**Hand-over after the visit: indoor football trainer**

The customer sells toys under its own name, nearly all through web shops. It wants an indoor football trainer for children from six up who practise alone: a small robot that chases the ball while the child dribbles it away. A set is the robot, its own ball and four flat floor markers. They plan 150,000 sets a year.

The child picks one of three speeds. Each time the robot reaches the ball, the child loses one of three lives. A push of 1 N on the ball has to count. Time and lives must be readable on the robot from standing height. The robot has to find the ball from 1 m away, whichever way up it lies, with no phone or remote control.

It plays on hard floors and short carpet, runs at 0.5 m/s or more, turns on the spot and gets over its own markers. The robot may be 190 mm long, 190 mm wide and 70 mm high. The ball is soft and at most 140 mm across. The whole set with cells stays under 650 g. Children will also kick the ball straight at the robot, say at 3 m/s.

Power comes from AA or AAA cells to IEC 60086. The robot runs on 6 V at 3 W, for three hours on one set. The toy standard IEC 62115 applies: cells sit behind covers that need a tool, and the fasteners can't get lost.

Returns are what hurt this customer. Sets travel by parcel with little padding, so robot and ball should survive a 1 m fall on a hard floor with their covers shut. A robot stuck under a sofa must not burn out. The buyer puts in cells and plays, with nothing to adjust.

The maker is a toy moulder with hand assembly. Its presses take moulds with two slides at most, and the line has no time to set or trim single robots.

# The design

I start with the loads. I put the robot at about 0.34 kg with cells, so it weighs 3.3 N. If short carpet drags at 15% of that, it needs 0.5 N, or 0.5 × 23 / 2 = 6 mN·m at each of two 46 mm wheels. A ball of about 0.21 kg kicked at 3 m/s brings 0.63 N·s; spread over some 10 ms that is 63 N on whatever it hits. The other two cases are the fall and the robot jammed under a sofa.

**Making the ball easy to find**

The robot could send out a beam and look for its reflection, but chair legs reflect too. So the ball carries the light: infrared diodes, driven in pulses. Three phototransistors with daylight filters look out of the nose, one ahead and one 45° to each side, and the controller steers toward the strongest.

A foam ball would block the light. I choose an inflated skin of soft PVC, 1.6 mm thick and 122 mm across, rotation-moulded with a closed well. A rigid PVC socket lines the well and keeps the ball's pressure off the electronics. Its black dye passes infrared. Seven emitters serve a ball in any position: three shine through the clear polycarbonate cap, two sideways and two from the tail. The cap has an M36 x 2 thread and a 2.6 mm slot that takes a coin; the markers' edge is too thin to turn it. Three AAA cells come out with the cap.

**Fitting cells and drives under 70 mm**

A steered axle can't turn on the spot. Two driven wheels 100 mm apart and a trailing castor can. Four AA cells give 6 V and lie side by side, fore and aft, in a bay 61 mm wide and 56 mm long.

The motors could lie in line with the wheels, but the bay would then start behind them, and it and the castor would move back about 22 mm. The castor would carry some 43% of the cells' weight; with the bay between the wheels it carries 25% (18 of 71.5 mm). I want that weight on the tyres, so the motors lie across the robot above the bay. The bay's roof is at 29.7 mm, the motors reach 46.1 mm and the shell's top is at 59 mm.

Each motor is a bought 130 size, 1.5 W at 11,500 rpm, which is 1.25 mN·m. A worm would cut the speed in one stage, but a child pushing the robot along would load its teeth. Two spur stages of about 5:1 need a 50-tooth output gear. At module 0.5 its tip radius is near 12.9 mm, and from an axle 23 mm up it would cut through the chassis floor at 13.3 mm. Three stages fit: 32/10 × 32/11 × 30/11 = 25.4. At 70% efficiency that gives 22 mN·m at the wheel, against the 6 needed. The tyres slip at about the same torque, so more motor would be wasted.

At a 60 mN·m peak the last mesh carries 60 / 7.5 = 8 N. On a face 2.4 mm wide with a form factor of 0.28, that is 8 / (2.4 × 0.5 × 0.28) = 24 MPa, which acetal takes for short peaks, as it yields at some 65 MPa. The split cases are acetal too, so their moulded bores serve as bearings, and being closed they keep out carpet fibre.

Hard braking may tip the nose down. A fin under it, 5.5 mm off the floor, then slides instead of letting the nose dig in.

**Counting a touch**

Motor current could reveal contact, but a carpet edge looks the same. I use a sliding bumper and a detector switch that closes at 1 mm. The ball's middle is 61 mm up, so it overhangs the robot. The bar therefore lies close under the shell's rim and stands 3.8 mm ahead of it. Head on, the ball can push it 2.8 mm before meeting the shell, and the bumper stops at 2.5 mm.

The spring gives 0.35 N at the switching point and the switch 0.3 N. The ball also presses downward, and with that friction I reckon on 0.8 N. Two posts take the kick, 32 N each at 10 mm above their root: 320 N·mm on a 6.7 mm post with a screw hole is about 11 MPa. With the kick 16 mm off centre, one post takes all 63 N, or about 22 MPa, and the steering pin behind takes the twist. Webs brace the posts further, but a kick's peak lies above its mean, so the peak stress in posts and pin has to be worked out.

**Moulds, wires and a line without adjustment**

At this volume the housings, keys and wheels are moulded ABS, with main walls of 1.8 mm in the chassis and 2 mm in the shell, and ribs of about 1.2 mm. The chassis needs two slides, for the side receivers' mouths. The gears are moulded acetal, the castor's roller is PA6 and the tyres and markers are pressed natural rubber. The axles are cut from spring steel wire, knurled to hold gear and wheel and then hardened, and the cell contacts are stamped steel, nickel-plated.

The main board lies on the bay's roof. Its plugs differ in size or series, so none fits a wrong socket except the two motors'. Swapping those does no damage, but the robot then moves the wrong way, which a function test shows. The looms to the shell lie in loops long enough to lift it 70 mm and unplug it.

Contacts and castor go into the chassis from below. Speaker, slide switch, receivers, bumper, drives and board follow from above. The shell arrives complete with display and keys, and four screws from below close it. Cells and door come last. The door has two tabs and one captive screw, and three ribs against bowing off its tabs in a fall. A stop with three gussets behind each motor takes a knock along its shaft.

**Against the brief**

- Size: met; 167 mm long over the bumper, 161 mm wide, 59 mm high, against 190, 190 and 70. The ball is about 123 mm over its cap, against 140.
- Soft ball: missed at the cap and socket rim, a hard patch 42.5 mm across. Does the customer accept it, or must it sink below the skin?
- Mass: met by estimate. Robot 0.34 kg, ball 0.21 kg and four markers 0.02 kg make 0.57 kg with cells; that is over the 476 g I had set as the design figure, but under 650 g.
- Speed: to be tested. I count on up to 380 rpm at the wheels, less than the motor's 11,500 / 25.4 = 453, and that is 0.92 m/s; I expect about 0.6 m/s in play.
- Turning on the spot: met. Carpet: met on torque, drag to be tested.
- Markers: to be tested. To climb a blunt 4 mm edge, the 12 mm castor roller would need about 1.5 N, most of the tyres' grip, and a 5 g marker would slide away first. So the markers are rubber, 2.4 mm thick, with a ramp 10 mm wide that starts at a 0.4 mm lip. The roller carries some 0.5 N and meets the lip at 21°, which takes 0.5 × tan 21° = 0.19 N. At a friction of 0.5 a 4 g marker holds (0.5 + 0.04) × 0.5 = 0.27 N; whether it also does so on dusty floors and on carpet, the test must show. The fin clears the markers by 3.1 mm.
- Touch of 1 N: met head on by calculation. Toward the bar's ends the guides add friction, so there it is to be tested. Missed when the ball's middle is more than about 38 mm to one side, as it then meets the shell before the switch closes. The bar must be wider; how far, and whether its guides then jam, has to be worked out.
- Finding the ball at 1 m: to be tested.
- Display: four 9 mm red digits on the front slope; reading them from standing height is to be tested.
- Speeds: met, one key for each.
- Three hours: missed at a steady 3 W; play is to be tested. 3 W at 6 V is 0.5 A, so 1.5 Ah, close to what an alkaline AA gives at that current. But cells average about 1.2 V, so four hold 4 × 1.2 × 1.5 = 7.2 Wh, or 2.4 hours. The receivers' amplifiers also draw a little until the slide switch is off. Does the customer accept this, or dearer lithium AA cells?
- Jamming: the controller ends the round when a motor stays over 0.5 A for 2 s; to be tested with the wheels held.
- Kicks and the 1 m fall: to be tested; missed when it lands on a wheel, as the axle bends.
- Cell covers: met; both need a screwdriver and keep their screws. The largest cells of IEC 60086 fit: AA of 14.5 mm lie 15.2 mm apart, AAA of 10.5 mm at least 10.7 mm, and their springs keep 3.9 and 4.2 mm.
- Two slides at most: met, with two in the chassis. Nothing to adjust: no part is trimmed, but whether the robot steers true with unequal phototransistors isn't shown; the spread it bears has to be worked out and ordered.

Two weaknesses remain. The 2.5 mm axles are sized for play: a foot putting 150 N on one wheel, 4 mm outside its bearing, gives about 390 MPa, which would bend mild steel. Hardened spring steel bends only at some 1,200 MPa, or 460 N. But a 1 m fall brings 3.3 J, which 460 N takes 7 mm to stop, and the tyre is only 2.5 mm thick, so a fall on one wheel still bends the axle. How thick it must be, and whether its acetal bearings then stand the blow, has to be worked out. And the ball's cells lie some 13 mm off its centre, so it wobbles as it rolls; it needs a counterweight opposite the cap, which isn't drawn yet and whose mass has to be worked out.

The model that follows has neither the wider bar nor the counterweight yet, nor axles and bearings that stand the fall. All three hold up its release, and so do the answers on the cells and the ball's hard patch.

design.py (build123d, millimetres) builds the pieces and their assembly, and ends with product, the parts list, where each made piece names the folder of its shop programs. Its other words: bodies: what moves as one, the first standing still; joins: how the copies of a body hold; joints: a tree, each at 0 in the pose drawn; stops: copies that meet at the end of a range; couples: gears, screws, belts and cables; followers: pushed along until they touch; rolls: how it runs on the floor; springs: their two ends; cables: drawn only; order: each copy with the way it comes from, and how far; show: about six seconds of the product at work; along: threaded on before the wire is fixed; beside: lies by the product; yearly: how many are made in a year; spec: the ratings, loads, sizes and flows of such a product; turn: leaves its place by turning; drives: what moves each axis. Part 1 of 3:

FILE: design.py
"""SoccerBot football trainer: a two-wheeled robot that chases a ball with an infrared module, and its marker discs."""
from functools import cache
from math import acos, atan, atan2, cos, degrees, hypot, pi, radians, sin, sqrt, tan

from build123d import *


# The origin lies on the floor under the middle of the shell; the bumper points to -y, the robot's left is +x.
DRAFT, SHUT_OFF, WALL, RIB = 0.6, 4, 1.8, 1.2
ROOT_R = 0.5  # at the foot of ribs and posts; inside corners between walls have half the wall
SCREW_D, BOSS_D, PILOT_D, PILOT_DEPTH, LONG_PILOT_DEPTH, CLEAR_D = 2.2, 4.8, 1.8, 5.2, 8.8, 2.6  # thread-forming screws
# Both cell doors have a captive M2.5 screw: its thread is driven once through the door's hole, and from then on draws back into a room behind it.
LOCK_D, LOCK_L, LOCK_THREAD_L, LOCK_WAIST_D = 2.5, 8, 3, 1.8
LOCK_HOLE_D, LOCK_FLOOR, LOCK_ROOM_D, LOCK_ROOM_L = 2.1, 1.4, 2.9, 3.4
INSERT_D, INSERT_L = 3.5, 4  # heat-set inserts, drawn at the size of their holes; the knurls stand over it and melt their way in
BOARD_T = 1.6

# Shell. A shield has three bowed sides: (middle to side, middle to corner, corner radius).
RIM_Z, TOP_Z, SHELL_WALL = 28.5, 59, 2
RIM = (75.5, 87.7, 30)
OUTER_LINE, INNER_LINE, OPENING = (62, 74.2, 17), (46.3, 58.4, 7), (27.7, 36.8, 4)
SHELL_ROWS = [(RIM_Z + 0.7, RIM, 44), (40.9, OUTER_LINE, 37), (51.6, INNER_LINE, 30), (TOP_Z, (31.5, 40.8, 6), 24)]  # height, shield, slope
CHANNEL_W, CHANNEL_DEPTH, CHANNEL_GAP = 2.5, 0.4, 27
SHELL_SCREWS = [(s * x, y) for x, y in ((32, -53.5), (62.5, 6)) for s in (1, -1)]
WELL_D, WELL_Z, SHELL_BOSS_D, SHELL_PILOT_D, SHELL_CLEAR_D = 6, 30, 5.4, 2.05, 3

# Display, on the front slope; depths are measured square to the slope
SLOPE_ANGLE = 32
SLOPE = Plane(Location((0, -50.5, 47.8), (SLOPE_ANGLE, 0, 0)))
WINDOW = (13.8, 35.8)
LEDGE, PANE, PANE_T = -1.3, (15.6, 37.4), 1
DISPLAY, DISPLAY_T = PANE, 5
DIGIT_PITCH, DIGIT_H, DIGIT_W, SEGMENT_W = 8.8, 8.2, 5, 0.9
DISPLAY_SEAT = LEDGE - PANE_T - DISPLAY_T
DISPLAY_BOARD, CLAMP_Y, CLAMP_Z = (19.6, 34), -45.6, 34.5
DISPLAY_SCREWS = [(13.2, CLAMP_Y), (-13.2, CLAMP_Y)]

# Dome tray and keys
TRAY_Z, TRAY_WALL = 47.8, 1.6
DOME_D, DOME_EDGE_D, DOME_Z, DOME_R = 49, 45, 52.7, 140
KEY_PROUD, KEY_GAP, KEY_WALL, KEY_FLANGE, KEY_TRAVEL, MARK_DEPTH = 0.7, 0.2, 1, 1.2, 0.3, 0.4
KEY_PLAY = 0.3  # between flange and dome, so that no stack of tolerances holds a switch down
KEY_FOOT = TRAY_Z - KEY_PLAY - 1
SIDE_KEY = [(12.1, -6.2), (19.8, -5.3), (22.1, 3.8), (17.1, 12.8), (10.7, 12.9), (7.1, 3.1)]
KEYS = {"slow": [(-x, y) for x, y in SIDE_KEY[::-1]],
        "medium": [(5.4, -15.7), (10.5, -6.8), (5.4, 2), (-5.4, 2), (-10.5, -6.8), (-5.4, -15.7)],
        "fast": SIDE_KEY,
        "power": [(5.6, 3.5), (9.1, 13.1), (0, 18.8), (-9.1, 13.1), (-5.6, 3.5)]}
KEY_AT = {"slow": (-15, 3.5), "medium": (0, -6.8), "fast": (15, 3.5), "power": (0, 10)}
KEY_BARS = {"slow": [7], "medium": [8.2, 7.4], "fast": [9, 8.2, 7.4], "power": []}
BAR_PITCH, BAR_W = 4, 1.8
DOME_SEAMS = [((5.9, -16.4), (9.6, -20.4)), ((9.6, -20.4), (19.6, -12.6)), ((19.6, -12.6), (20.3, -6)), ((17.6, 13.5), (17.9, 15.8)), ((0, 19.6), (0, 23.8)), ((9.6, -20.4), (0, -21.8))]
KERB_NIBS = [(0, -27.4), (8.2, -25.5), (16.7, -25.2), (24, -21.2)]
TRAY_SCREWS = [(s * x, y) for x, y in ((19, -30.5), (29.5, 17)) for s in (1, -1)]
TACT, TACT_BODY_H, TACT_H, TACT_PLUNGER_D = 6, 2.4, 3.1, 3  # 6 x 6 tactile switch
KEY_BOARD_Z = KEY_FOOT - TACT_H - BOARD_T
KEY_BOARD = [(8, -11), (29.5, -6), (29.5, 2), (19.5, 6), (15.5, 22), (8, 28)]
KEY_SCREWS = [(s * x, y) for x, y in ((26, -2), (12, 18)) for s in (1, -1)]

# Chassis
BELLY_Z, FLANGE_T = 11.5, 1.6
FLOOR_Z = BELLY_Z + WALL
TUB_ROWS = [(BELLY_Z, (54.5, 66, 12), 38), (19, (63, 74.5, 19), 47), (RIM_Z, (70, 81.5, 25), 58)]
SKID_Y, SKID_Z, SKID_T, SKID_RIBS, SKID_RIB_W = (-55.5, -40.5), 5.5, 2.2, (-52, -48, -44), 6.4
SPEAKER_AT, SPEAKER_D, SPEAKER_H, SOUND_HOLE_D, SOUND_PITCH = (24.5, -39.5), 20, 4, 2.6, 4.4
MODE_AT, MODE_POCKET, MODE_SLOT, MODE_DEPTH, MODE_STEP = (-21, -39.5), (18.5, 8.2), (9.4, 5.2), 2, 2
KNOB, KNOB_FLANGE, KNOB_Z = (4.6, 4.6), (13.6, 6.6), BELLY_Z + MODE_DEPTH + WALL + 0.2
MODE_SEAT, MODE_EARS, MODE_PLATE_T, MODE_BODY, LEVER, LEVER_H = 19, 23, 0.6, (16, 7, 6), 2, 6  # slide switch
MODE_THROWS, MODE_POLES, MODE_LUG = {"standard": -6, "common": -2, "off": 2, "boost": 6}, {"supply": 1.8, "signal": -1.8}, (0.4, 1.2, 2.5)  # its lugs, a row for each pole
MODE_SCREWS = [(MODE_AT[0] + s * MODE_EARS / 2, MODE_AT[1]) for s in (1, -1)]

# Cell bay for four AA cells to IEC 60086 (14.5 x 50.5 at most), and its door
CELL_PITCH, CELL_Z, AA_D, AA_L = 15.2, 20.6, 14.3, 50.3
CELL_X = [(k - 1.5) * CELL_PITCH for k in range(4)]
BAY_X, BAY_FRONT, BAY_REAR, BAY_TOP, BAY_WALL = 2 * CELL_PITCH, -25, 31, 28.1, 1.6
ROOF_Z, BAY_R = BAY_TOP + BAY_WALL, BAY_WALL / 2
DOOR_T, DOOR_GAP, DOOR_X, DOOR_FRONT, DOOR_REAR = 1.6, 0.2, 31.5, -27, 35.6
DOOR_Z, SEAT_WALL = BELLY_Z + DOOR_T, 0.6
DOOR_SCREW, DOOR_BOSS_D, DOOR_SCREW_Z, SCOOP_Y = (0, -32), 8, 13.7, -39
DOOR_BOSS_Z = DOOR_SCREW_Z + LOCK_FLOOR + LOCK_ROOM_L
TAB_X, TAB_W, TAB_L, TAB_Z, DOOR_RIB_H = 21, 10, 4, 12.7, 3.7
CONTACT_T, CONTACT_H, PIP_D, PIP_H = 0.38, 13.4, 2.4, 0.8  # the plates end where the bay's corner radii begin
CONTACT_W, TAIL_W, TAIL_L = CELL_PITCH - 2 * BAY_R, 2.6, 5.2
AA_SPRING_D, AA_WIRE, AA_SPRING_FREE = 5, 0.45, 8
AA_SPRING_L = BAY_REAR - BAY_FRONT - 2 * CONTACT_T - PIP_H - AA_L

# Main board, on the bay's roof, and the side-entry sockets of all boards
MAIN_Z, MAIN_X, MAIN_FRONT, MAIN_REAR = 34, 31.5, 2, 50
MAIN_SCREWS = [(s * x, y) for x, y in ((27.5, 15), (16.5, 29)) for s in (1, -1)]
PH_PITCH, PH_DEPTH, PH_H, SH_PITCH, SH_DEPTH, SH_H, PLUG_OUT = 2, 7.6, 4.8, 1, 4.3, 2.9, 2  # JST PH and SH
EH_PITCH, EH_DEPTH, EH_H, CELL_SOCKET_X = 2.5, 8.2, 4.2, -24  # JST EH, for the cells
# Each loom has a plug of its own size or series, so that none fits another's socket; only the two motors' are alike.
FRONT_SOCKETS = {"right motor": (-27.6, 2), "mode": (-18.4, 4), "nose": (6, 6), "speaker": (19.4, 3), "left motor": (27.6, 2)}  # PH: x, ways
REAR_SOCKETS = {"keys": (0, 5)}
SH_SET_BACK = 0.8
DISPLAY_OUTLET = (-7.2, MAIN_FRONT + SH_SET_BACK)  # SH, with the same four ways as on the display's board
KEY_SOCKET_Y, DISPLAY_SOCKET_Y = KEY_BOARD[-1][1] - SH_SET_BACK, DISPLAY_BOARD[1] / 2 - 6
WIRE_D, FINE_WIRE_D = 1.1, 0.8

# Nose, receivers and bumper
NOSE_Z, NOSE_WALL = 15.8, 1.5
NOSE = [(0, -71.5), (12, -70.8), (23.5, -68.5), (30.5, -61.5), (23.5, -54.5), (23.5, -48)]
SNOUT_X, SNOUT_Y, MOUTH_W, CHEEK_Y, CHEEK_Z = 5.5, -76.5, 6, -73.1, 23
SHROUD, RECEIVER_D, RECEIVER_SEAT_D, LEAD_X = (6.4, 5, 3.6), 3, 3.15, 1.27
RECEIVER_Z = NOSE_Z + NOSE_WALL + SHROUD[1] / 2
SIDE_MOUTH = ((NOSE[2][0] + NOSE[3][0]) / 2, (NOSE[2][1] + NOSE[3][1]) / 2)
RECEIVERS = [((0, SNOUT_Y), 0, 5.8), (SIDE_MOUTH, 45, 5.4), ((-SIDE_MOUTH[0], SIDE_MOUTH[1]), -45, 5.4)]  # mouth, aim, set-back of the flange
# The ball overhangs the bumper, and must drive it home before it meets the shell's rim
BUMPER_X, BUMPER_Y, BUMPER_BOW, BUMPER_Z, BUMPER_TOP, BUMPER_T, BUMPER_EDGE_R, BUMPER_TRAVEL = 18, -79.3, 1.7, 25.1, 28.1, 1.6, 0.6, 2.5
SILL_Z, BUMPER_BED = BUMPER_Z - 0.1, BUMPER_TOP - BUMPER_T - 0.1
BUMPER_TAIL_X, BUMPER_TAIL_Y, GUIDES, GUIDE_D, WEB_L = 15.5, -46, [(11, -62), (-11, -62)], 4.5, 16
STEER_Y, STEER_D, TONGUE_X, TONGUE_Y = -41.8, 3, 4, -38.2  # the pin that keeps the bumper's tail straight
PUSH_Y, PUSH_Z, SPRING_D, SPRING_WIRE, SPRING_L, SPRING_FREE = -55, 24, 4, 0.3, 11, 13
TROUGH_X, LIP_X, FINGER_W, RAMP = SPRING_D / 2 + 0.2, 1.1, 1.4, 0.7
TRIP_X, TRIP_BODY, TRIP_PLUNGER = 7, (6.4, 7.2, 4.6), (2, 3.6)  # detector switch
TRIP_Y = PUSH_Y + TRIP_PLUNGER[1]

# Wheels and castor
AXLE_Y, WHEEL_X, TYRE_D, TYRE_W, TREADS = -15, 50, 46, 7, 48
AXLE_Z = TYRE_D / 2
WHEEL_D, WHEEL_W, HUB_D, HUB_L = 41, 4.6, 6, 7.4
TYRE_KEYS, TYRE_KEY_H, TYRE_KEY_W = 12, 0.6, 1.2
SLOT_W, SLOT_L, SKIRT_Z = 9.4, 50, 19
CASTOR_Y, TRAIL, ROLLER_D, ROLLER_W = 48, 8.5, 12, 6
CASTOR_POCKET_D, CASTOR_SEAT, TABLE_D, TABLE_T, STEM_D, STEM_TOP, FORK_W, FORK_GAP = 27, 15, 15, 2, 5.4, 23, 12, 6.6
FORK_HUB_D, FORK_HUB_W, CASTOR_LEAN = 4.6, 15, 20
TABLE_Z = CASTOR_SEAT - 0.4 - TABLE_T

# Gearbox, drawn in its own frame: X along the robot's y, Y up, Z outward from the motor's face
MODULE, BACKLASH, SHIFT = 0.5, 0.1, 0.3
PINION_TEETH, CLUSTER_TEETH, CLUSTER_PINION_TEETH, OUTPUT_TEETH = 10, 32, 11, 30  # 25.4 : 1 in all
CASE_X, CASE_W, CASE_SPLIT, CASE_PLATE, CASE_CHAMFER = 32.4, 12.5, 6.5, 1.4, 0.9
CASE_OUTLINE = [(-29, FLOOR_Z), (4.5, FLOOR_Z), (4.5, 43), (0, 47.3), (-33, 47.3), (-33, 28)]
CASE_SCREWS, CASE_PEGS, CASE_TABS = [(0.8, 17), (-28.8, 43.1)], [(-26.4, 15.9), (1.9, 40)], (-24, 2.6)
CASE_EARS, EAR_Z, EAR_T, EAR_AT = (-37, 8.5), 24, 3, 9.3
MOTOR_AT, AXLE_AT = (-21.5, 38.6), (AXLE_Y, AXLE_Z)
MOTOR_D, MOTOR_FLATS, MOTOR_L, MOTOR_BOSS_D, MOTOR_SHAFT_D, MOTOR_SHAFT_L = 20, 15, 25, 6, 2, 9.5  # 130 size
SLEEVE_L, PEG_D = 8, 2
MOTOR_EDGE_R, MOTOR_TAIL_D, MOTOR_TAIL_L, STOP_T, STOP_W = 0.8, 10, 2, 1.5, 7
PRESS = 0.06  # acetal on knurled steel; the knurls stand 0.15 over the size on top of this and are drawn plain
FACE_W, CLUSTER_L, END_PLAY = 2.4, 5.4, 0.2
PINION_AT, PINION_L, FIRST_AT, SECOND_AT, OUTPUT_AT = 2, 4.5, 2.5, 5.3, 8.3
PIN_D, PIN_L, FIRST_PIN_AT, SECOND_PIN_AT = 2, 10, 1, 2.6
AXLE_D, AXLE_L, AXLE_END, BEARING_TOP = 2.5, 19, 1.2, 13.6

# Ball and its module, drawn about the ball's centre with the cap on +Z and the cell cover toward -Y
BALL_WALL = 1.6
BALL_D, BAND_W, PENTAGON_R, TRIANGLE_R, GROOVE_R, GROOVE_DEPTH = 122, 5.2, 6.5, 3.8, 0.8, 0.5
BALL_PLACE = Location((45.5, -187, BALL_D / 2), (-101, -60, -66))
PENTAGON_IN, TRIANGLE_IN = degrees(atan(1 / 2)), degrees(atan((3 - sqrt(5)) / 4))  # icosidodecahedron: angle from a face's middle to its sides
VALVE_PLACE, VALVE_D = Rot(0, 0, 36) * Rot(0, 90 - PENTAGON_IN, 0), 6
THREAD_D, THREAD_PITCH = 36, 2  # M36 x 2, left plain
THREAD_BORE = 33.8  # across the socket's crests: the whole module passes it, and the mould's core is no wider below it
SOCKET_D, SOCKET_RIM_D, SOCKET_Z, SOCKET_SEAT, SOCKET_TOP = 40, 42.5, 46, 55.7, 57.2
LINER_WALL, LINER_DRAFT, LINER_END, BOND_GAP, VALVE_SQUEEZE = 1.9, 1, -32.7, 0.05, 0.8
CAP_D, CAP_PROUD, CAP_WALL = 38, 0.6, 1.8
KEY_SLOT_W, KEY_SLOT_DEPTH, KEY_SLOT_D = 2.6, 3, 50  # for a coin; the slot's floor is an arc of that diameter
CAP_BORE = 30  # leaves 1.8 of wall under the thread's root
HEAD_D, HEAD_Z, HEAD_TOP, HEAD_SCREW_Z, HEAD_SCREW_SEAT, LUG_FACE = 33, 38.4, 47, 43.8, 14.6, 13
LUG, LUG_PILOT_D, HEAD_RIDGE, NECK_R = (4.8, 4.8), 1.9, (20, 0.3), 0.6
HOLDER_WALL, HOLDER_FACE, HOLDER_END, TAIL_END, TAIL_BACK, COVER_SCREW_Z, COVER_END = 1.4, 8.6, -12.3, -28, 1.5, -19.5, -23.6
TAIL_LEFT, TAIL_RIGHT, FLAG_X, FLAG_TOP, COVER_BOSS_D, COVER_TONGUE = -8.5, 5.2, 11, -20.5, 5.8, (8, 2)
BLISTER_X, BLISTER_R, BLISTER_Z = 14.2, 8, 1.5
AAA_D, AAA_L, AAA_ROOM = 10.3, 44.3, 5.5  # AAA to IEC 60086: 10.5 x 44.5 at most, the minus pole's flat 4.3 across at least
AAA_AT = [(-5.4, -3.1), (0, 6.2), (5.4, -3.1)]
SMALL_PIP_D, SMALL_PIP_H, AAA_SPRING_D, AAA_WIRE, AAA_SPRING_FREE = 2, 0.8, 4.5, 0.4, 7.5  # the spring's end coil bears on that flat
MODULE_TAIL_X = 8.2
AAA_LOW, AAA_HIGH = HOLDER_END + 0.2, HEAD_Z - 0.2
AAA_SPRING_L = AAA_HIGH - AAA_LOW - 2 * CONTACT_T - SMALL_PIP_H - AAA_L
EMITTER_BOARD_D, EMITTER_SCREWS = 29, [(11, -1.5), (-11, -1.5)]
CAP_EMITTERS = [(6 * cos(radians(a)), 6 * sin(radians(a))) for a in (30, 150, 270)]
# Four more emitters light the ball's waist and tail through socket and skin: one on each blister, leaning to the tail, and two in the tail.
SIDE_EMITTER, SIDE_LEAN, SHORT_LEADS = (9.3, 5.75, 2.5), 30, 2
BACK_EMITTER, FRONT_EMITTER, MODULE_WIRE_HOLES = (8, -24.2), (-5, -24.2), [(10, 7.2), (-10, 7.2)]
CELL_PAD, TAIL_PAD = (8.9, 6.4), (10.4, 7.7)
DISC_D, DISC_T, DISC_LIP, DISC_RAMP, DISC_AT = 50, 2.4, 0.4, 10, (148.5, -87.5)  # one of the four that mark the corners of the pitch


# ---------------------------------------------------------------- sketches and features that many pieces share
def slab(x0, x1, y0, y1, r=0):
    with BuildSketch() as s:
        with Locations(((x0 + x1) / 2, (y0 + y1) / 2)):
            RectangleRounded(abs(x1 - x0), abs(y1 - y0), r) if r else Rectangle(abs(x1 - x0), abs(y1 - y0))
    return s.sketch


def slabs(w, h, spots=((0, 0),), r=0):
    with BuildSketch() as s:
        with Locations(*spots):
            RectangleRounded(w, h, r) if r else Rectangle(w, h)
    return s.sketch


def rounds(d, spots=((0, 0),)):
    with BuildSketch() as s:
        with Locations(*spots):
            Circle(d / 2)
    return s.sketch


def outline(points, r=0, grow=0):
    """A polygon, counter-clockwise, grown all round, with rounded corners."""
    with BuildSketch() as s:
        Polygon(*points, align=None)
        if grow:
            offset(amount=grow, kind=Kind.INTERSECTION)
        if r:
            fillet(s.vertices(), r)
    return s.sketch


def both_sides(points):
    return points + [(-x, y) for x, y in points[::-1] if x]


def shield(size, inset=0):
    """Three bowed sides and three tangent corner arcs, one side toward -y."""
    side, corner, radius = size[0] - inset, size[1] - inset, max(size[2] - inset, 2)
    d, f = corner - radius, side - radius
    e = (d * d - f * f) / (2 * f - d)
    hub = Vector(0, -d).rotate(Axis.Z, 60)
    joint = hub + (hub - Vector(0, e)).normalized() * radius
    before = Vector(-joint.X, joint.Y)
    with BuildSketch() as s:
        with BuildLine():
            for a in (0, 120, 240):
                ThreePointArc(before.rotate(Axis.Z, a), Vector(0, -side).rotate(Axis.Z, a), joint.rotate(Axis.Z, a))
                ThreePointArc(joint.rotate(Axis.Z, a), Vector(0, -corner).rotate(Axis.Z, a + 60), before.rotate(Axis.Z, a + 120))
        make_face()
    return s.sketch


def rooted(prism, floor, radius):
    """The prism with a fillet all round the foot on which it stands."""
    with BuildPart(floor, mode=Mode.PRIVATE) as p:
        Box(400, 400, 1, align=(Align.CENTER, Align.CENTER, Align.MAX))
        add(prism.moved(floor.location.inverse()))
        fillet(p.faces().filter_by(floor).sort_by(Axis(floor.origin, floor.z_dir))[1].inner_wires().edges(), radius)
        split(bisect_by=floor)
    return p.part.solid()


def pad(sketch, start, end, draft=DRAFT, on=Plane.XY, mode=Mode.ADD, root_r=0, end_r=0):
    """Extrudes the sketch from one level of a plane to another, narrowing by the draft; its root and its end may be rounded."""
    root = Plane(origin=on.offset(start).origin, z_dir=on.z_dir * (end - start))
    prisms = [Solid.extrude(face, on.z_dir * (end - start)) for face in (on.offset(start).location * sketch).faces()]
    if draft:
        prisms = [p.draft([f for f in p.faces() if abs(f.normal_at().dot(on.z_dir)) < 0.5], root, draft) for p in prisms]
    if end_r:
        prisms = [p.fillet(end_r, p.faces().sort_by(Axis(root.origin, root.z_dir))[-1].edges()) for p in prisms]
    if root_r:
        prisms = [rooted(p, root, root_r) for p in prisms]
    return add(prisms, mode=mode)


def pocket(sketch, start, end, draft=DRAFT, on=Plane.XY, root_r=0, end_r=0):
    return pad(sketch, start, end, draft, on, Mode.SUBTRACT, root_r, end_r)


def bore(d, spots, start, end, on=Plane.XY):
    """Straight holes, formed by core pins."""
    return pocket(rounds(d, spots), start, end, 0, on)


def lead_in(d, spots, level, way, on=Plane.XY, size=0.3):
    """A chamfer at the mouth of holes that run from level in that way."""
    return pocket(rounds(d + 2 * size, spots), level, level + way * (size + 0.1), 45, on)


def turned(points, mode=Mode.ADD):
    """Revolves a half section of (radius, height) points about Z."""
    with BuildSketch(Plane.XZ) as s:
        Polygon(*points, align=None)
    return revolve(s.sketch, Axis.Z, mode=mode)


def skin(rows, depth):
    """The solid under a sloping skin, depth below its outside."""
    with BuildPart() as p:
        loft([Pos(0, 0, z) * shield(size, depth / sin(radians(slope))) for z, size, slope in rows])
    return p.part


def coil(d, wire, length):
    with BuildPart() as p:
        pad(rounds(d), 0, length, 0)
        bore(d - 2 * wire, [(0, 0)], 0, length)
    return p.part


# ---------------------------------------------------------------- shell, tray, keys and display
@cache
def dome(depth):
    with BuildPart() as p:
        add(skin(SHELL_ROWS, depth))
        if depth:
            split(bisect_by=Plane.XY.offset(TOP_Z - depth), keep=Keep.BOTTOM)
    return p.part


def channels():
    """The two shallow outline channels, broken at the display."""
    with BuildPart() as p:
        with BuildSketch() as lines:
            for size in (OUTER_LINE, INNER_LINE):
                add(shield(size, 0.05))
                add(shield(size, CHANNEL_W), mode=Mode.SUBTRACT)
            add(slab(-CHANNEL_GAP / 2, CHANNEL_GAP / 2, -RIM[0], 0), mode=Mode.SUBTRACT)
        extrude(lines.sketch, amount=TOP_Z)
        add(Pos(0, 0, -CHANNEL_DEPTH) * dome(0), mode=Mode.SUBTRACT)
        pocket(slabs(200, 200), 0, RIM_Z + 2, 0)
    return p.part


def under_slope(width, length, top, bottom, rib):
    """A block between two depths of the slope. One end is upright, so that it leaves the core: a rib's upper end, a pocket's lower end."""
    lean = (top - bottom) * tan(radians(SLOPE_ANGLE + 2))
    low, high = (-length / 2, -length / 2) if rib else (-length / 2, -length / 2 - lean), (length / 2 + lean, length / 2) if rib else (length / 2, length / 2)
    with BuildPart() as p:
        with BuildSketch(Plane(origin=SLOPE.origin, x_dir=SLOPE.y_dir, z_dir=SLOPE.x_dir)):
            Polygon((low[1], bottom), (high[1], bottom), (high[0], top), (low[0], top), align=None)
        extrude(amount=width / 2, both=True)
    return p.part


def shell_bosses():
    with BuildPart() as p:
        pad(rounds(SHELL_BOSS_D + 0.4, SHELL_SCREWS), TOP_Z - 10, WELL_Z + WALL)
        pad(rounds(BOSS_D + 0.2, TRAY_SCREWS), TOP_Z, TRAY_Z + TRAY_WALL)
        pad(rounds(BOSS_D + 0.4, DISPLAY_SCREWS), TOP_Z, CLAMP_Z)
        add(under_slope(PANE[0] + 2 * RIB + 0.4, PANE[1] + 2 * RIB + 0.4, 2, LEDGE - PANE_T - 1.5, True))
        add(dome(SHELL_WALL / 2), mode=Mode.INTERSECT)
    return p.part


def window_opening():
    with BuildPart() as p:
        pad(slabs(*WINDOW), LEDGE - 0.1, 3, on=SLOPE)
    return p.part


def make_shell():
    with BuildPart() as p:
        add(dome(0))
        add(dome(SHELL_WALL), mode=Mode.SUBTRACT)
        extrude(p.faces().sort_by(Axis.Z)[0], amount=SHELL_ROWS[0][0] - RIM_Z)
        add(channels(), mode=Mode.SUBTRACT)
        pocket(shield(OPENING), TOP_Z + 0.1, TOP_Z - SHELL_WALL - 0.1)
        fillet(p.faces().sort_by(Axis.Z)[-1].inner_wires()[0].edges(), 0.6)
        add(shell_bosses())
        # display window, and the seat of its pane
        add(window_opening(), mode=Mode.SUBTRACT)
        add(under_slope(PANE[0] + 0.4, PANE[1] + 0.3, LEDGE, LEDGE - PANE_T - 1.6, False), mode=Mode.SUBTRACT)
        bore(SHELL_PILOT_D, SHELL_SCREWS, WELL_Z + WALL, WELL_Z + WALL + 7)
        pocket(rounds(PILOT_D + 0.05, TRAY_SCREWS), TRAY_Z + TRAY_WALL, TOP_Z - SHELL_WALL - 0.5)
        pocket(rounds(PILOT_D + 0.1, DISPLAY_SCREWS), CLAMP_Z, CLAMP_Z + 12.5)
    return p.part


def crown(top, edge_d=DOME_D + 4):
    """What lies under the dome's sphere when its top is at that height."""
    sag = lambda r: top - DOME_R + sqrt(DOME_R ** 2 - r * r)
    with BuildPart() as p:
        with BuildSketch(Plane.XZ):
            with BuildLine():
                ThreePointArc((0, top), (edge_d / 4, sag(edge_d / 4)), (edge_d / 2, sag(edge_d / 2)))
                Polyline((edge_d / 2, sag(edge_d / 2)), (edge_d / 2, TRAY_Z - 5), (0, TRAY_Z - 5), (0, top))
            make_face()
        revolve(axis=Axis.Z)
    return p.part


def football():
    """The dome: a flat sphere that rolls off into the tray's floor."""
    sag = lambda r: DOME_Z - DOME_R + sqrt(DOME_R ** 2 - r * r)
    with BuildPart() as p:
        with BuildSketch(Plane.XZ):
            with BuildLine():
                top = ThreePointArc((0, DOME_Z), (DOME_EDGE_D / 4, sag(DOME_EDGE_D / 4)), (DOME_EDGE_D / 2, sag(DOME_EDGE_D / 2)))
                TangentArc(top @ 1, (DOME_D / 2, TRAY_Z + TRAY_WALL), tangent=top % 1)
                Polyline((DOME_D / 2, TRAY_Z + TRAY_WALL), (DOME_D / 2, TRAY_Z), (0, TRAY_Z), (0, DOME_Z))
            make_face()
        revolve(axis=Axis.Z)
    return p.part


def dome_seams():
    with BuildPart() as p:
        with BuildSketch() as lines:
            for a, b in DOME_SEAMS + [((-a[0], a[1]), (-b[0], b[1])) for a, b in DOME_SEAMS if a[0]]:
                with Locations(((a[0] + b[0]) / 2, (a[1] + b[1]) / 2)):
                    SlotCenterToCenter(hypot(b[0] - a[0], b[1] - a[1]), 0.5, rotation=degrees(atan2(b[1] - a[1], b[0] - a[0])))
        pad(lines.sketch, TRAY_Z + TRAY_WALL + 0.2, DOME_Z + 1, 0)
        add(Pos(0, 0, -0.3) * football(), mode=Mode.SUBTRACT)
    return p.part


def dome_hollow():
    """The room under the dome, less the guides of the keys and the board's bosses."""
    with BuildPart() as p:
        pad(rounds(DOME_EDGE_D), TRAY_Z, DOME_Z, 3)
        add(crown(DOME_Z - TRAY_WALL), mode=Mode.INTERSECT)
        for points in KEYS.values():
            pocket(outline(points, 1, KEY_GAP + RIB), DOME_Z, TRAY_Z - 1)
        pocket(rounds(BOSS_D + 0.2, KEY_SCREWS), DOME_Z, TRAY_Z - 1, 0)
    return p.part


def make_tray():
    with BuildPart() as p:
        pad(shield(OPENING, -TRAY_WALL), TRAY_Z, TOP_Z - SHELL_WALL - 0.2)
        # the recess meets its floor in a radius of half the wall
        pocket(shield(OPENING, -0.1), TOP_Z - SHELL_WALL, TRAY_Z + TRAY_WALL, 1, end_r=TRAY_WALL / 2)
        with BuildSketch(mode=Mode.PRIVATE) as ears:
            for x, y in TRAY_SCREWS:
                SlotCenterPoint((x * 0.9, y * 0.9), (x, y), 6.4)
        pad(ears.sketch, TRAY_Z, TRAY_Z + TRAY_WALL, 0)
        # low kerb along the front of the floor, with seven nibs
        with BuildSketch(mode=Mode.PRIVATE) as kerb:
            add(shield(OPENING, -0.5))
            add(shield(OPENING, 1.6), mode=Mode.SUBTRACT)
            add(slab(-26.5, 26.5, -DOME_D, -15), mode=Mode.INTERSECT)
        pad(kerb.sketch, TRAY_Z + TRAY_WALL, TRAY_Z + TRAY_WALL + 0.5, 0)
        pad(rounds(1.2, both_sides(KERB_NIBS)), TRAY_Z + TRAY_WALL, TRAY_Z + TRAY_WALL + 1, 0)
        add(football())
        add(dome_seams(), mode=Mode.SUBTRACT)
        add(dome_hollow(), mode=Mode.SUBTRACT)
        for points in KEYS.values():
            pocket(outline(points, 0.6, KEY_GAP + 0.03), TRAY_Z, DOME_Z + 1)
        pad(rounds(BOSS_D + 0.1, KEY_SCREWS), TRAY_Z, KEY_BOARD_Z + BOARD_T, root_r=ROOT_R)
        pocket(rounds(PILOT_D + 0.05, KEY_SCREWS), KEY_BOARD_Z + BOARD_T, KEY_BOARD_Z + BOARD_T + PILOT_DEPTH - 0.2)
        bore(CLEAR_D, TRAY_SCREWS, TRAY_Z, TRAY_Z + TRAY_WALL)
    return p.part


def key_marks(name):
    """Sunk bars for the speed, or the power sign."""
    x, y = KEY_AT[name]
    with BuildPart() as p:
        with BuildSketch() as marks:
            for k, length in enumerate(KEY_BARS[name]):
                add(slabs(length, BAR_W, [(x, y + (k - (len(KEY_BARS[name]) - 1) / 2) * BAR_PITCH)], 0.3))
            if name == "power":
                add(rounds(8.6, [(x, y)]))
                add(rounds(6, [(x, y)]), mode=Mode.SUBTRACT)
                add(slab(x - 1.8, x + 1.8, y, y + 5), mode=Mode.SUBTRACT)
                add(slab(x - 0.65, x + 0.65, y + 1.2, y + 4.8, 0.5))
        pad(marks.sketch, TRAY_Z, DOME_Z + 2, 0)
        add(crown(DOME_Z + KEY_PROUD - MARK_DEPTH), mode=Mode.SUBTRACT)
    return p.part


def key_hollow(name):
    with BuildPart() as p:
        pad(outline(KEYS[name], 0.6, -KEY_WALL), KEY_FOOT, DOME_Z + 1)
        add(crown(DOME_Z + KEY_PROUD - 1.5), mode=Mode.INTERSECT)
        pocket(rounds(2.2, [KEY_AT[name]]), DOME_Z + 1, KEY_FOOT - 1)
    return p.part


def key(name):
    """A hollow cap with a stem for the switch and a flange that keeps it under the dome."""
    with BuildPart() as p:
        pad(outline(KEYS[name], 0.5), TRAY_Z - KEY_PLAY, DOME_Z + 2)
        add(crown(DOME_Z + KEY_PROUD), mode=Mode.INTERSECT)
        with BuildSketch(mode=Mode.PRIVATE) as flange:
            add(outline(KEYS[name], 1, KEY_FLANGE))
            for other in KEYS:
                if other != name:
                    add(outline(KEYS[other], 0, 1), mode=Mode.SUBTRACT)
        pad(flange.sketch, KEY_FOOT, TRAY_Z - KEY_PLAY, 0)
        add(key_hollow(name), mode=Mode.SUBTRACT)
        add(key_marks(name), mode=Mode.SUBTRACT)
    return p.part


def make_slow_key():
    return key("slow")


def make_medium_key():
    return key("medium")


def make_fast_key():
    return key("fast")


def make_power_key():
    return key("power")


def make_key_switch():
    with BuildPart() as p:
        pad(slabs(TACT, TACT), 0, TACT_BODY_H, 0)
        bore(TACT_PLUNGER_D + 0.1, [(0, 0)], TACT_BODY_H, 1 - KEY_TRAVEL)
    return p.part


def make_key_plunger():
    with BuildPart() as p:
        pad(rounds(TACT_PLUNGER_D), 1, TACT_H, 0)
    return p.part


def board(sketch, screws):
    with BuildPart() as p:
        pad(sketch, 0, BOARD_T, 0)
        if screws:
            bore(CLEAR_D + 0.1, screws, 0, BOARD_T)
    return p.part


def make_key_board():
    return board(outline(both_sides(KEY_BOARD), 1.5), KEY_SCREWS)


def make_pane():
    with BuildPart() as p:
        pad(slabs(*PANE, r=0.5), 0, PANE_T, 2)
    return p.part


def make_display():
    """Four seven-segment digits in a row, on the board at z = 0."""
    with BuildPart() as p:
        pad(slabs(*DISPLAY), 0, DISPLAY_T, 0)
        digits = [(k - 1.5) * DIGIT_PITCH for k in range(4)]
        pocket(slabs(SEGMENT_W, DIGIT_W - 1.1, [(k * DIGIT_H / 2, y) for y in digits for k in (-1, 0, 1)]), DISPLAY_T, DISPLAY_T - 0.4, 0)
        pocket(slabs(DIGIT_H / 2 - 0.5, SEGMENT_W, [(k * DIGIT_H / 4, y + s * DIGIT_W / 2) for y in digits for k in (-1, 1) for s in (-1, 1)]), DISPLAY_T, DISPLAY_T - 0.4, 0)
    return p.part


def make_display_board():
    return board(slabs(*DISPLAY_BOARD, r=1), [])


def make_display_clamp():
    """A bar with two wedges that press board, display and pane into the shell's frame."""
    with BuildPart() as p:
        pad(slabs(RIB + 0.2, 8, [(s * (DISPLAY_BOARD[0] / 2 - 1.2), CLAMP_Y) for s in (1, -1)]), CLAMP_Z, CLAMP_Z + 10)
        split(bisect_by=SLOPE.offset(DISPLAY_SEAT - BOARD_T), keep=Keep.BOTTOM)
        pad(slabs(2 * DISPLAY_SCREWS[0][0] + 6.4, 8.4, [(0, CLAMP_Y)], 2), CLAMP_Z - BOARD_T, CLAMP_Z)
        bore(CLEAR_D, DISPLAY_SCREWS, CLAMP_Z - BOARD_T, CLAMP_Z)
    return p.part


# ---------------------------------------------------------------- chassis and what it carries
def aimed(mouth, aim):
    """The plane of a receiver's mouth, its normal pointing out."""
    return Plane(origin=(*mouth, RECEIVER_Z), x_dir=(cos(radians(aim)), sin(radians(aim)), 0), z_dir=(sin(radians(aim)), -cos(radians(aim)), 0))


def door_outline(grow):
    with BuildSketch() as s:
        add(slab(-DOOR_X - grow, DOOR_X + grow, DOOR_FRONT - grow, DOOR_REAR + grow, 1.5 + grow))
        add(outline(both_sides([(4 + grow / 2, DOOR_SCREW[1] + 1 - grow), (16 + grow, DOOR_FRONT + 1 - grow)])))
        add(rounds(DOOR_BOSS_D + 2 * grow, [DOOR_SCREW]))
        add(rounds(CASTOR_POCKET_D + 2 * (RIB - grow), [(0, CASTOR_Y)]), mode=Mode.SUBTRACT)
    return s.sketch


def wheel_slots(grow):
    return slabs(SLOT_W + 2 * grow, SLOT_L + 2 * grow, [(s * WHEEL_X, AXLE_Y) for s in (1, -1)], 3 + grow)


def nose(n):
    """Nose and snout, n inside their skin."""
    with BuildPart() as p:
        pad(outline(both_sides(NOSE), 0, -n), RIM_Z, NOSE_Z + n)
        pad(slab(n - SNOUT_X, SNOUT_X - n, SNOUT_Y + n, NOSE[0][1] + 4), SILL_Z, NOSE_Z + n, SHUT_OFF)
        if n:
            # the floor meets the walls in a radius, but not where a shroud stands against them
            fillet([e for e in p.faces().sort_by(Axis.Z)[0].edges() if SNOUT_Y + 3 < e.center().Y < SIDE_MOUTH[1] - 1], ROOT_R)
        else:
            # the snout's root has a radius
            fillet([e for e in p.edges() if abs(e.tangent_at().Z) > 0.9 and SNOUT_X / 2 < abs(e.center().X) < SNOUT_X and abs(e.center().Y - NOSE[0][1]) < 1], NOSE_WALL / 2)
    return p.part


@cache
def tub(share):
    """The chassis' body, that share of a wall inside its skin: 0 is the outside, with its flange, 1 the room."""
    t = share * WALL
    with BuildPart() as p:
        add(skin(TUB_ROWS, t))
        if share:
            split(bisect_by=Plane.XY.offset(BELLY_Z + t), keep=Keep.TOP)
            fillet(p.faces().sort_by(Axis.Z)[0].edges(), WALL / 2)
        else:
            # the flange meets the wall in a radius
            pad(shield(RIM, 1), RIM_Z, RIM_Z - FLANGE_T, 1.5)
            fillet(p.faces().filter_by(Plane.XY).sort_by(Axis.Z)[1].inner_wires().edges(), WALL / 2)
        add(nose(share * NOSE_WALL))
    return p.part


@cache
def bay(share):
    """The room for the cells, grown by that share of its wall; its corners are rounded concentrically."""
    b, lean = share * BAY_WALL, (BAY_TOP - BELLY_Z) * tan(radians(DRAFT))
    with BuildPart() as p:
        pad(slab(-BAY_X - lean - b, BAY_X + lean + b, BAY_FRONT - lean - b, BAY_REAR + lean + b), BELLY_Z, BAY_TOP + b)
        fillet(p.edges().filter_by_position(Axis.Z, BELLY_Z + 1, ROOF_Z + 1), BAY_R + b)
    return p.part


@cache
def wells(share):
    """What is sunk into the belly, grown by that share of a wall: cell bay, door seat, switch and castor pockets, screw wells."""
    t, b = share * WALL, share * BAY_WALL
    with BuildPart() as p:
        add(bay(share))
        pad(door_outline(DOOR_GAP + share * SEAT_WALL), BELLY_Z, DOOR_Z + b, 0)
        pad(rounds(DOOR_BOSS_D + 2 * DOOR_GAP + 0.2 + 2 * b, [DOOR_SCREW]), BELLY_Z, DOOR_BOSS_Z + b)
        pad(slab(-3 - b, 3 + b, SCOOP_Y - b, DOOR_SCREW[1], 2.5 + b), BELLY_Z, DOOR_Z + 0.8 + b, 0)
        pad(slabs(MODE_POCKET[0] + 2 * b, MODE_POCKET[1] + 2 * b, [MODE_AT], 0.8 + b), BELLY_Z, BELLY_Z + MODE_DEPTH + t)
        pad(rounds(CASTOR_POCKET_D + 2 * t, [(0, CASTOR_Y)]), BELLY_Z, CASTOR_SEAT + t, CASTOR_LEAN, end_r=WALL / 2 + t)
        pad(rounds(WELL_D + 0.4 + 2 * b, SHELL_SCREWS), BELLY_Z, WELL_Z + t)
    return p.part


def chassis_room():
    """The hollow of the chassis, less all that stands in it on the sloping wall."""
    with BuildPart() as p:
        add(tub(1))
        add(wells(1), mode=Mode.SUBTRACT)
        # the feet of the four screw wells; a larger radius would fill the wedge behind them, and the skin would sink
        fillet([e for e in p.edges().filter_by(GeomType.BSPLINE) if any(hypot(e.center().X - x, e.center().Y - y) < WELL_D for x, y in SHELL_SCREWS)], WALL / 4)
        # the wheels' skirts, open toward the gear cases
        with BuildPart(mode=Mode.PRIVATE) as opening:
            add(tub(1))
            pad(wheel_slots(RIB + 1.3) & slabs(2 * WHEEL_X - SLOT_W + 1.8, 200), SKIRT_Z + 1, BELLY_Z, mode=Mode.INTERSECT)
        pocket(wheel_slots(RIB + 0.3), BELLY_Z, SKIRT_Z)
        fillet(p.edges(Select.NEW), ROOT_R)
        add(opening.part)
        # webs that brace the bumper's posts against a knock
        pocket(slabs(RIB + 0.3, WEB_L / 2, [(x, y + WEB_L / 4) for x, y in GUIDES]), BELLY_Z, SILL_Z - 0.3)
        fillet([e for e in p.edges(Select.NEW) if e.center().Z < NOSE_Z + NOSE_WALL - 0.1], ROOT_R)
        pocket(slabs(RIB + 0.3, WEB_L / 2, [(x, y - WEB_L / 4) for x, y in GUIDES]), NOSE_Z + NOSE_WALL, SILL_Z - 0.3, root_r=ROOT_R)
        pocket(rounds(GUIDE_D + 2.4 + 2 * ROOT_R, GUIDES), BELLY_Z, NOSE_Z + NOSE_WALL, 0)
        # the spring's trough; two lips hold the spring squeezed until the bumper's finger comes down between them
        wide, lip, rear = TROUGH_X + RIB + 0.3, PUSH_Y - 0.2, PUSH_Y + SPRING_L + 1
        side = [(LIP_X, lip - RIB - 0.3), (wide, lip - RIB - 0.3), (wide, rear), (TROUGH_X, rear), (TROUGH_X, lip), (LIP_X, lip)]
        for points in (side, [(-x, y) for x, y in side[::-1]]):
            pocket(outline(points), FLOOR_Z, BUMPER_BED, root_r=ROOT_R)
    return p.part


def bumper_bed():
    """Stop posts, the steering pin, the spring's seat and the trip switch's cradle."""
    wide, seat = TRIP_BODY[0] / 2 + 0.1, PUSH_Z - TRIP_BODY[2] / 2
    with BuildPart() as p:
        pad(rounds(GUIDE_D + 2.2, GUIDES), NOSE_Z + NOSE_WALL, BUMPER_BED, root_r=ROOT_R)
        pad(rounds(GUIDE_D, GUIDES), BUMPER_BED, BUMPER_TOP + 0.2, 0)
        pad(rounds(STEER_D + 0.3, [(0, STEER_Y)]), FLOOR_Z, BUMPER_TOP + 0.6, root_r=ROOT_R)
        chamfer(p.edges().sort_by(Axis.Z)[-1], 0.5)
        pad(slab(-TROUGH_X - RIB, TRIP_X + wide + RIB, PUSH_Y + SPRING_L - 0.1, PUSH_Y + SPRING_L + RIB + 0.1), FLOOR_Z, BUMPER_BED, root_r=ROOT_R)
        pad(slab(-0.6, 0.6, PUSH_Y + BUMPER_TRAVEL + 0.5, PUSH_Y + SPRING_L + 1), FLOOR_Z, PUSH_Z - SPRING_D / 2 - 0.1)
        pad(slab(TRIP_X + wide - 0.1, TRIP_X + wide + RIB, TRIP_Y - 1, PUSH_Y + SPRING_L + 1), FLOOR_Z, BUMPER_BED)
        pad(slab(TROUGH_X + RIB, TRIP_X + wide + RIB, TRIP_Y - RIB, PUSH_Y + SPRING_L + 0.5), FLOOR_Z, seat, root_r=ROOT_R)
        pad(slab(TROUGH_X + 0.5, TRIP_X + wide + RIB - 0.05, TRIP_Y - RIB, TRIP_Y), FLOOR_Z, PUSH_Z - 1.6)
        # the switch's plinth is cored to each side of a rib
        pocket(slabs(2.5, TRIP_BODY[1], [(TRIP_X + s * 1.85, TRIP_Y + TRIP_BODY[1] / 2) for s in (1, -1)], 0.7), seat, FLOOR_Z, end_r=ROOT_R)
        pocket(slabs(4, 6, [(TRIP_X, PUSH_Y + SPRING_L + 1)]), BUMPER_BED, PUSH_Z - 1.2)
    return p.part


def bay_ribs():
    """Dividers between the cells, and the tees that hold the contacts."""
    with BuildPart() as p:
        for y0, y1 in ((BAY_FRONT + 3, 6), (17, BAY_REAR - 3)):
            pad(slabs(RIB, y1 - y0, [(x, (y0 + y1) / 2) for x in (-CELL_PITCH, 0, CELL_PITCH)]), BAY_TOP, CELL_Z + 3, root_r=ROOT_R)
        for y, way, tees in ((BAY_FRONT, 1, [0]), (BAY_REAR, -1, [-CELL_PITCH, CELL_PITCH])):
            pad(slabs(RIB - 0.05, 2, [(x, y) for x in tees]), BAY_TOP, DOOR_Z + 2)
            pad(slabs(3.8, RIB, [(x, y + way * (CONTACT_T + 0.05 + RIB / 2)) for x in tees + [-BAY_X + 0.4, BAY_X - 0.4]]), BAY_TOP, DOOR_Z + 2)
    return p.part


def skid():
    """The fin under the nose, with its three cross ribs."""
    with BuildPart() as p:
        pad(slab(-SKID_T / 2, SKID_T / 2, *SKID_Y), BELLY_Z + 1.5, SKID_Z - 1, 1)
        for y in SKID_RIBS:
            with BuildSketch(Plane.XY.offset(BELLY_Z), mode=Mode.PRIVATE) as root:
                add(slabs(SKID_RIB_W, RIB, [(0, y)]))
            loft([root.sketch, Pos(0, 0, SKID_Z + 2.5) * slabs(SKID_T - 0.6, RIB - 0.2, [(0, y)])])
        with BuildSketch(Plane.YZ, mode=Mode.PRIVATE) as curve:
            with Locations((sum(SKID_Y) / 2, BELLY_Z + 2)):
                Ellipse((SKID_Y[1] - SKID_Y[0]) / 2 - 0.1, BELLY_Z + 2 - SKID_Z)
        extrude(curve.sketch, amount=SKID_RIB_W, both=True, mode=Mode.INTERSECT)
    return p.part


def rooted_bay():
    """The bay on the door's seat, and the seat and the castor's pocket on the floor, each with a radius at its foot."""
    seat, ledge = door_outline(DOOR_GAP + SEAT_WALL), DOOR_Z + BAY_WALL
    with BuildPart() as p:
        add(rooted(bay(1).split(Plane.XY.offset(ledge)), Plane.XY.offset(ledge), BAY_R))
        pad(seat, ledge, ROOF_Z, 0, mode=Mode.INTERSECT)
        pad(seat, FLOOR_Z, ledge, 0, root_r=WALL / 2)
        pad(rounds(CASTOR_POCKET_D + 2 * WALL * (1 - tan(radians(CASTOR_LEAN))), [(0, CASTOR_Y)]), FLOOR_Z, FLOOR_Z + WALL / 2, CASTOR_LEAN, root_r=WALL / 2)
    return p.part

def chassis_posts():
    ears = [(s * (CASE_X + EAR_AT), y) for y in CASE_EARS for s in (1, -1)]
    with BuildPart() as p:
        add(rooted_bay())
        pad(rounds(BOSS_D + 0.2, ears), FLOOR_Z, EAR_Z, root_r=ROOT_R)
        pad(rounds(BOSS_D + 0.1, MODE_SCREWS), FLOOR_Z, MODE_SEAT, root_r=ROOT_R)
        pad(rounds(BOSS_D + 0.3 + 2 * ROOT_R, MAIN_SCREWS), BAY_TOP, ROOF_Z)
        pad(rounds(BOSS_D + 0.1, MAIN_SCREWS), ROOF_Z, MAIN_Z, root_r=ROOT_R)
        pad(rounds(STEM_D + 4, [(0, CASTOR_Y)]), CASTOR_SEAT + WALL, STEM_TOP - 0.3, root_r=WALL / 2)
        pad(rounds(DOOR_BOSS_D + 2 * (DOOR_GAP + BAY_WALL) + 0.1, [DOOR_SCREW]), FLOOR_Z, DOOR_Z + BAY_WALL, root_r=WALL / 2)
        pad(rounds(2 * INSERT_D + 0.2, [DOOR_SCREW]), DOOR_BOSS_Z + BAY_WALL, DOOR_BOSS_Z + INSERT_L + 1)
        # stops behind the motors, each braced by three gussets under the motor's tail
        stop = CASE_X - MOTOR_L - MOTOR_TAIL_L - 0.2
        pad(slabs(STOP_T, STOP_W, [(s * (stop - STOP_T / 2), MOTOR_AT[0]) for s in (1, -1)]), BAY_TOP, MOTOR_AT[1] - 1.5)
        pad(slabs(MOTOR_TAIL_L + 0.8, RIB, [(s * (stop + MOTOR_TAIL_L / 2 - 0.5), MOTOR_AT[0] + y) for s in (1, -1) for y in (-2.6, 0, 2.6)]), BAY_TOP, MOTOR_AT[1] - MOTOR_TAIL_D / 2 - 0.2)
        # the speaker's ring
        pad(rounds(SPEAKER_D + 2.8, [SPEAKER_AT]), FLOOR_Z, FLOOR_Z + SPEAKER_H, root_r=ROOT_R)
        pocket(rounds(SPEAKER_D + 0.2, [SPEAKER_AT]), FLOOR_Z + SPEAKER_H, FLOOR_Z + 0.6)
        bore(SPEAKER_D - 2, [SPEAKER_AT], FLOOR_Z, FLOOR_Z + 1)
        pocket(rounds(PILOT_D + 0.1, ears), EAR_Z, FLOOR_Z)
        # rails that aim the receivers' shrouds
        for mouth, aim, back in RECEIVERS[1:]:
            spot = aimed(mouth, aim).from_local_coords((-aim / 45 * (SHROUD[0] / 2 + 0.65), 0, -back + 1))
            pad(Location((spot.X, spot.Y), aim) * slabs(RIB, 4), NOSE_Z + NOSE_WALL, RECEIVER_Z)
    return p.part


def notches():
    """Open from above: the bumper's gap, the middle receiver's mouth, the wheel slots and the windows for the door's tabs."""
    with BuildPart() as p:
        pad(slab(-BUMPER_X - 0.5, BUMPER_X + 0.5, BUMPER_Y - 0.5, NOSE[2][1] + 3), RIM_Z + 0.1, SILL_Z, SHUT_OFF)
        pad(slabs(MOUTH_W, 5, [(0, SNOUT_Y)]), BUMPER_Z, NOSE_Z + NOSE_WALL)
        pad(wheel_slots(0), RIM_Z - 3, BELLY_Z - 1)
        pad(slabs(TAB_W + 0.6, TAB_L + 3, [(s * TAB_X, DOOR_REAR + TAB_L / 2 - 1) for s in (1, -1)]), TAB_Z - 0.1, DOOR_Z + 2, 0)
    return p.part


def side_mouths(reach=BUMPER_Y):
    """The windows in the nose's slanting faces, open toward the front."""
    (x0, y0), (x1, y1) = NOSE[2], NOSE[3]
    plan = [(x0 + 0.5, reach), (x1 - 1.1, reach), (x1 - 1.1, y1 - 1.1), (x1 - 2.4, y1 + 0.2), (x0 + 0.5, y0 + 3.1)]
    with BuildPart() as p:
        pad(outline(plan), NOSE_Z + NOSE_WALL, NOSE_Z + NOSE_WALL + SHROUD[1], 0)
        mirror(about=Plane.YZ)
    return p.part


def make_chassis():
    with BuildPart() as p:
        add(tub(0))
        # cheeks that guide the bumper's bar
        pad(slabs(2.2, 6, [(s * (BUMPER_X + 1.2), CHEEK_Y + 3) for s in (1, -1)]), RIM_Z, CHEEK_Z)
        pad(wheel_slots(RIB + 0.3), SKIRT_Z - 1, BELLY_Z - 0.5)
        add(chassis_room(), mode=Mode.SUBTRACT)
        pad(rounds(WELL_D + 2 * BAY_WALL, SHELL_SCREWS), RIM_Z - 1, WELL_Z + WALL)
        # lip that locates the shell, broken at the nose
        with BuildSketch(mode=Mode.PRIVATE) as lip:
            add(shield(RIM, 3.2))
            add(shield(RIM, 3.2 + RIB), mode=Mode.SUBTRACT)
            add(slab(-NOSE[3][0] - 2, NOSE[3][0] + 2, -RIM[1], 0), mode=Mode.SUBTRACT)
        pad(lip.sketch, RIM_Z, RIM_Z + 0.8, 0)
        add([chassis_posts(), bumper_bed(), skid()])
        add(wells(0), mode=Mode.SUBTRACT)
        add(bay_ribs())
        # openings: bumper, receivers, wheels, gearbox tabs, mode knob, sound, door tabs, contact tails, castor, screws
        add([notches(), side_mouths()], mode=Mode.SUBTRACT)
        pocket(slabs(5.4, 2.6, [(s * (CASE_X + 4), y) for y in CASE_TABS for s in (1, -1)]), BELLY_Z, FLOOR_Z, 0)
        pocket(slabs(*MODE_SLOT, [MODE_AT], 0.4), BELLY_Z, KNOB_Z, 0)
        bore(SOUND_HOLE_D, [(SPEAKER_AT[0] + i * SOUND_PITCH, SPEAKER_AT[1] + j * SOUND_PITCH) for i, j in ((0, 0), (1, 0), (-1, 0), (0, 1), (0, -1))], BELLY_Z, FLOOR_Z)
        pocket(slabs(TAIL_W + 1, RIB, [(x, BAY_REAR - RIB / 2) for x in CELL_X[::3]]), BAY_TOP - BAY_R, ROOF_Z, 0)
        pocket(rounds(STEM_D + 0.3, [(0, CASTOR_Y)]), CASTOR_SEAT, STEM_TOP)
        bore(SHELL_CLEAR_D, SHELL_SCREWS, WELL_Z, WELL_Z + WALL)
        bore(INSERT_D, [DOOR_SCREW], DOOR_BOSS_Z, DOOR_BOSS_Z + INSERT_L + 1)
        pocket(rounds(PILOT_D + 0.1, GUIDES), BUMPER_TOP + 0.2, NOSE_Z + NOSE_WALL + 0.8)
        bore(PILOT_D, MODE_SCREWS, MODE_SEAT, MODE_SEAT - 6)
        bore(PILOT_D, MAIN_SCREWS, MAIN_Z, MAIN_Z - 4.95)
    return p.part


def make_door():
    with BuildPart() as p:
        pad(door_outline(0), BELLY_Z, DOOR_Z, 0)
        pad(rounds(DOOR_BOSS_D, [DOOR_SCREW]), DOOR_Z, DOOR_BOSS_Z, 2)
        # two tabs at the rear, and ribs that keep the cells up
        pad(slabs(TAB_W, TAB_L + RIB, [(s * TAB_X, DOOR_REAR + (TAB_L - RIB) / 2) for s in (1, -1)]), TAB_Z, TAB_Z + RIB, 0)
        pad(slabs(2 * BAY_X - 4, 1, [(0, y) for y in (-10, 16)]), DOOR_Z, CELL_Z - AA_D / 2 - 0.1, 0)
        # three ribs between the cells keep it from bowing off its tabs in a drop
        pad(slabs(RIB, BAY_REAR - BAY_FRONT - 5, [(x, (BAY_FRONT + BAY_REAR) / 2) for x in (-CELL_PITCH, 0, CELL_PITCH)]), DOOR_Z, DOOR_Z + DOOR_RIB_H)
        bore(5.4, [DOOR_SCREW], BELLY_Z, DOOR_SCREW_Z)
        bore(LOCK_HOLE_D, [DOOR_SCREW], BELLY_Z, DOOR_BOSS_Z)
        bore(LOCK_ROOM_D, [DOOR_SCREW], DOOR_BOSS_Z, DOOR_BOSS_Z - LOCK_ROOM_L)
    return p.part


def contact(sketch, pips, pip_d, pip_h):
    """A stamped plate with a pip for each cell: it meets the plus pole, or centres a spring."""
    with BuildPart() as p:
        pad(sketch, 0, CONTACT_T, 0)
        pad(rounds(pip_d + 2 * pip_h, pips), CONTACT_T, CONTACT_T + pip_h, 45)
        pocket(rounds(pip_d + 2 * pip_h, pips), 0, pip_h, 45)
    return p.part


BRIDGE_PIPS = [(-CELL_PITCH / 2, 0), (CELL_PITCH / 2, 0)]
BRIDGE_OUTLINE = both_sides([((CELL_PITCH + CONTACT_W) / 2, -CONTACT_H / 2), ((CELL_PITCH + CONTACT_W) / 2, CONTACT_H / 2)])
TERMINAL_OUTLINE = both_sides([(CONTACT_W / 2, -CONTACT_H / 2), (CONTACT_W / 2, CONTACT_H / 2), (TAIL_W / 2, CONTACT_H / 2), (TAIL_W / 2, CONTACT_H / 2 + TAIL_L)])
CONTACT_R = 0.5


def make_bridge_contact():
    return contact(outline(BRIDGE_OUTLINE, CONTACT_R), BRIDGE_PIPS, PIP_D, PIP_H)


def make_end_contact():
    return contact(outline(TERMINAL_OUTLINE, CONTACT_R), [(0, 0)], PIP_D, PIP_H)


def make_cell_spring():
    return coil(AA_SPRING_D, AA_WIRE, AA_SPRING_L)


def make_main_board():
    return board(slab(-MAIN_X, MAIN_X, MAIN_FRONT, MAIN_REAR, 1), MAIN_SCREWS)


def make_mode_knob():
    with BuildPart() as p:
        pad(slabs(*KNOB_FLANGE, r=0.5), KNOB_Z, KNOB_Z + 1, 0)
        pad(slabs(*KNOB, r=0.3), KNOB_Z, BELLY_Z)
        pocket(slabs(0.5, KNOB[1], [(x, 0) for x in (-1.2, 0, 1.2)]), BELLY_Z, BELLY_Z + 0.4, 10)
        pocket(slabs(LEVER - 0.04, LEVER - 0.04), KNOB_Z + 1, MODE_SEAT - LEVER_H, 0)
        pocket(slabs(LEVER + 0.6, LEVER + 0.6), KNOB_Z + 1, KNOB_Z + 0.6, 45)
    return p.part


def make_mode_switch():
    with BuildPart() as p:
        pad(slabs(MODE_EARS + 5, MODE_BODY[1], r=1), 0, MODE_PLATE_T, 0)
        pad(slabs(*MODE_BODY[:2]), 0, MODE_BODY[2], 0)
        pad(slabs(*MODE_LUG[:2], [(x, y) for x in MODE_THROWS.values() for y in MODE_POLES.values()]), MODE_BODY[2], MODE_BODY[2] + MODE_LUG[2], 0)
        pocket(slabs(LEVER + 2 * MODE_STEP, LEVER + 0.1), 0, 3, 0)
        bore(CLEAR_D, [(s * MODE_EARS / 2, 0) for s in (1, -1)], 0, MODE_PLATE_T)
    return p.part


def make_mode_lever():
    with BuildPart() as p:
        pad(slabs(LEVER, LEVER), -LEVER_H, 2.95, 0)
    return p.part


def make_speaker():
    with BuildPart() as p:
        turned([(0, 0.5), (SPEAKER_D / 2 - 1.2, 0.5), (SPEAKER_D / 2 - 1.2, 0), (SPEAKER_D / 2, 0), (SPEAKER_D / 2, 2.2), (6, 2.8), (6, SPEAKER_H), (0, SPEAKER_H)])
    return p.part


def make_shroud():
    """A short black hood; it stands so near its mouth that the receiver sees 50 degrees to each side."""
    with BuildPart() as p:
        pad(slabs(*SHROUD[:2], r=0.4), 0, SHROUD[2])
        bore(RECEIVER_SEAT_D, [(0, 0)], 0, SHROUD[2])
        lead_in(RECEIVER_SEAT_D, [(0, 0)], 0, 1, size=0.15)
        loft([Pos(0, 0, 2.4) * slabs(RECEIVER_SEAT_D + 0.04, RECEIVER_SEAT_D + 0.04, r=1.4), Pos(0, 0, SHROUD[2]) * slabs(SHROUD[0] - 1.9, RECEIVER_SEAT_D + 0.14, r=1.4)], mode=Mode.SUBTRACT)
    return p.part


def bumper_outline(inset):
    x, y = BUMPER_X - inset, BUMPER_Y + inset
    with BuildSketch() as s:
        with BuildLine():
            ThreePointArc((-x, y + BUMPER_BOW), (0, y), (x, y + BUMPER_BOW))
            Polyline((x, y + BUMPER_BOW), (x, NOSE[2][1] - inset), (-x, NOSE[2][1] - inset), (-x, y + BUMPER_BOW))
        make_face()
        fillet(s.vertices().sort_by(Axis.Y)[:2], 2.2 - inset)
    return s.sketch


def push_finger(x, width, length, reach):
    """Hangs under the bumper down to reach; its ramp eases the spring or plunger back as the bumper is dropped in."""
    with BuildPart() as p:
        pad(slab(x - width / 2, x + width / 2, PUSH_Y - length, PUSH_Y), BUMPER_TOP - BUMPER_T, reach - RAMP)
        chamfer(p.edges().group_by(Axis.Z)[0].sort_by(Axis.Y)[-1], RAMP)
    return p.part


def bumper_slots(pin_d, spots, side_play, end_play):
    with BuildSketch() as s:
        with Locations(*[(x, y - BUMPER_TRAVEL / 2) for x, y in spots]):
            SlotOverall(pin_d + BUMPER_TRAVEL + 2 * end_play, pin_d + 2 * side_play, rotation=90)
    return s.sketch
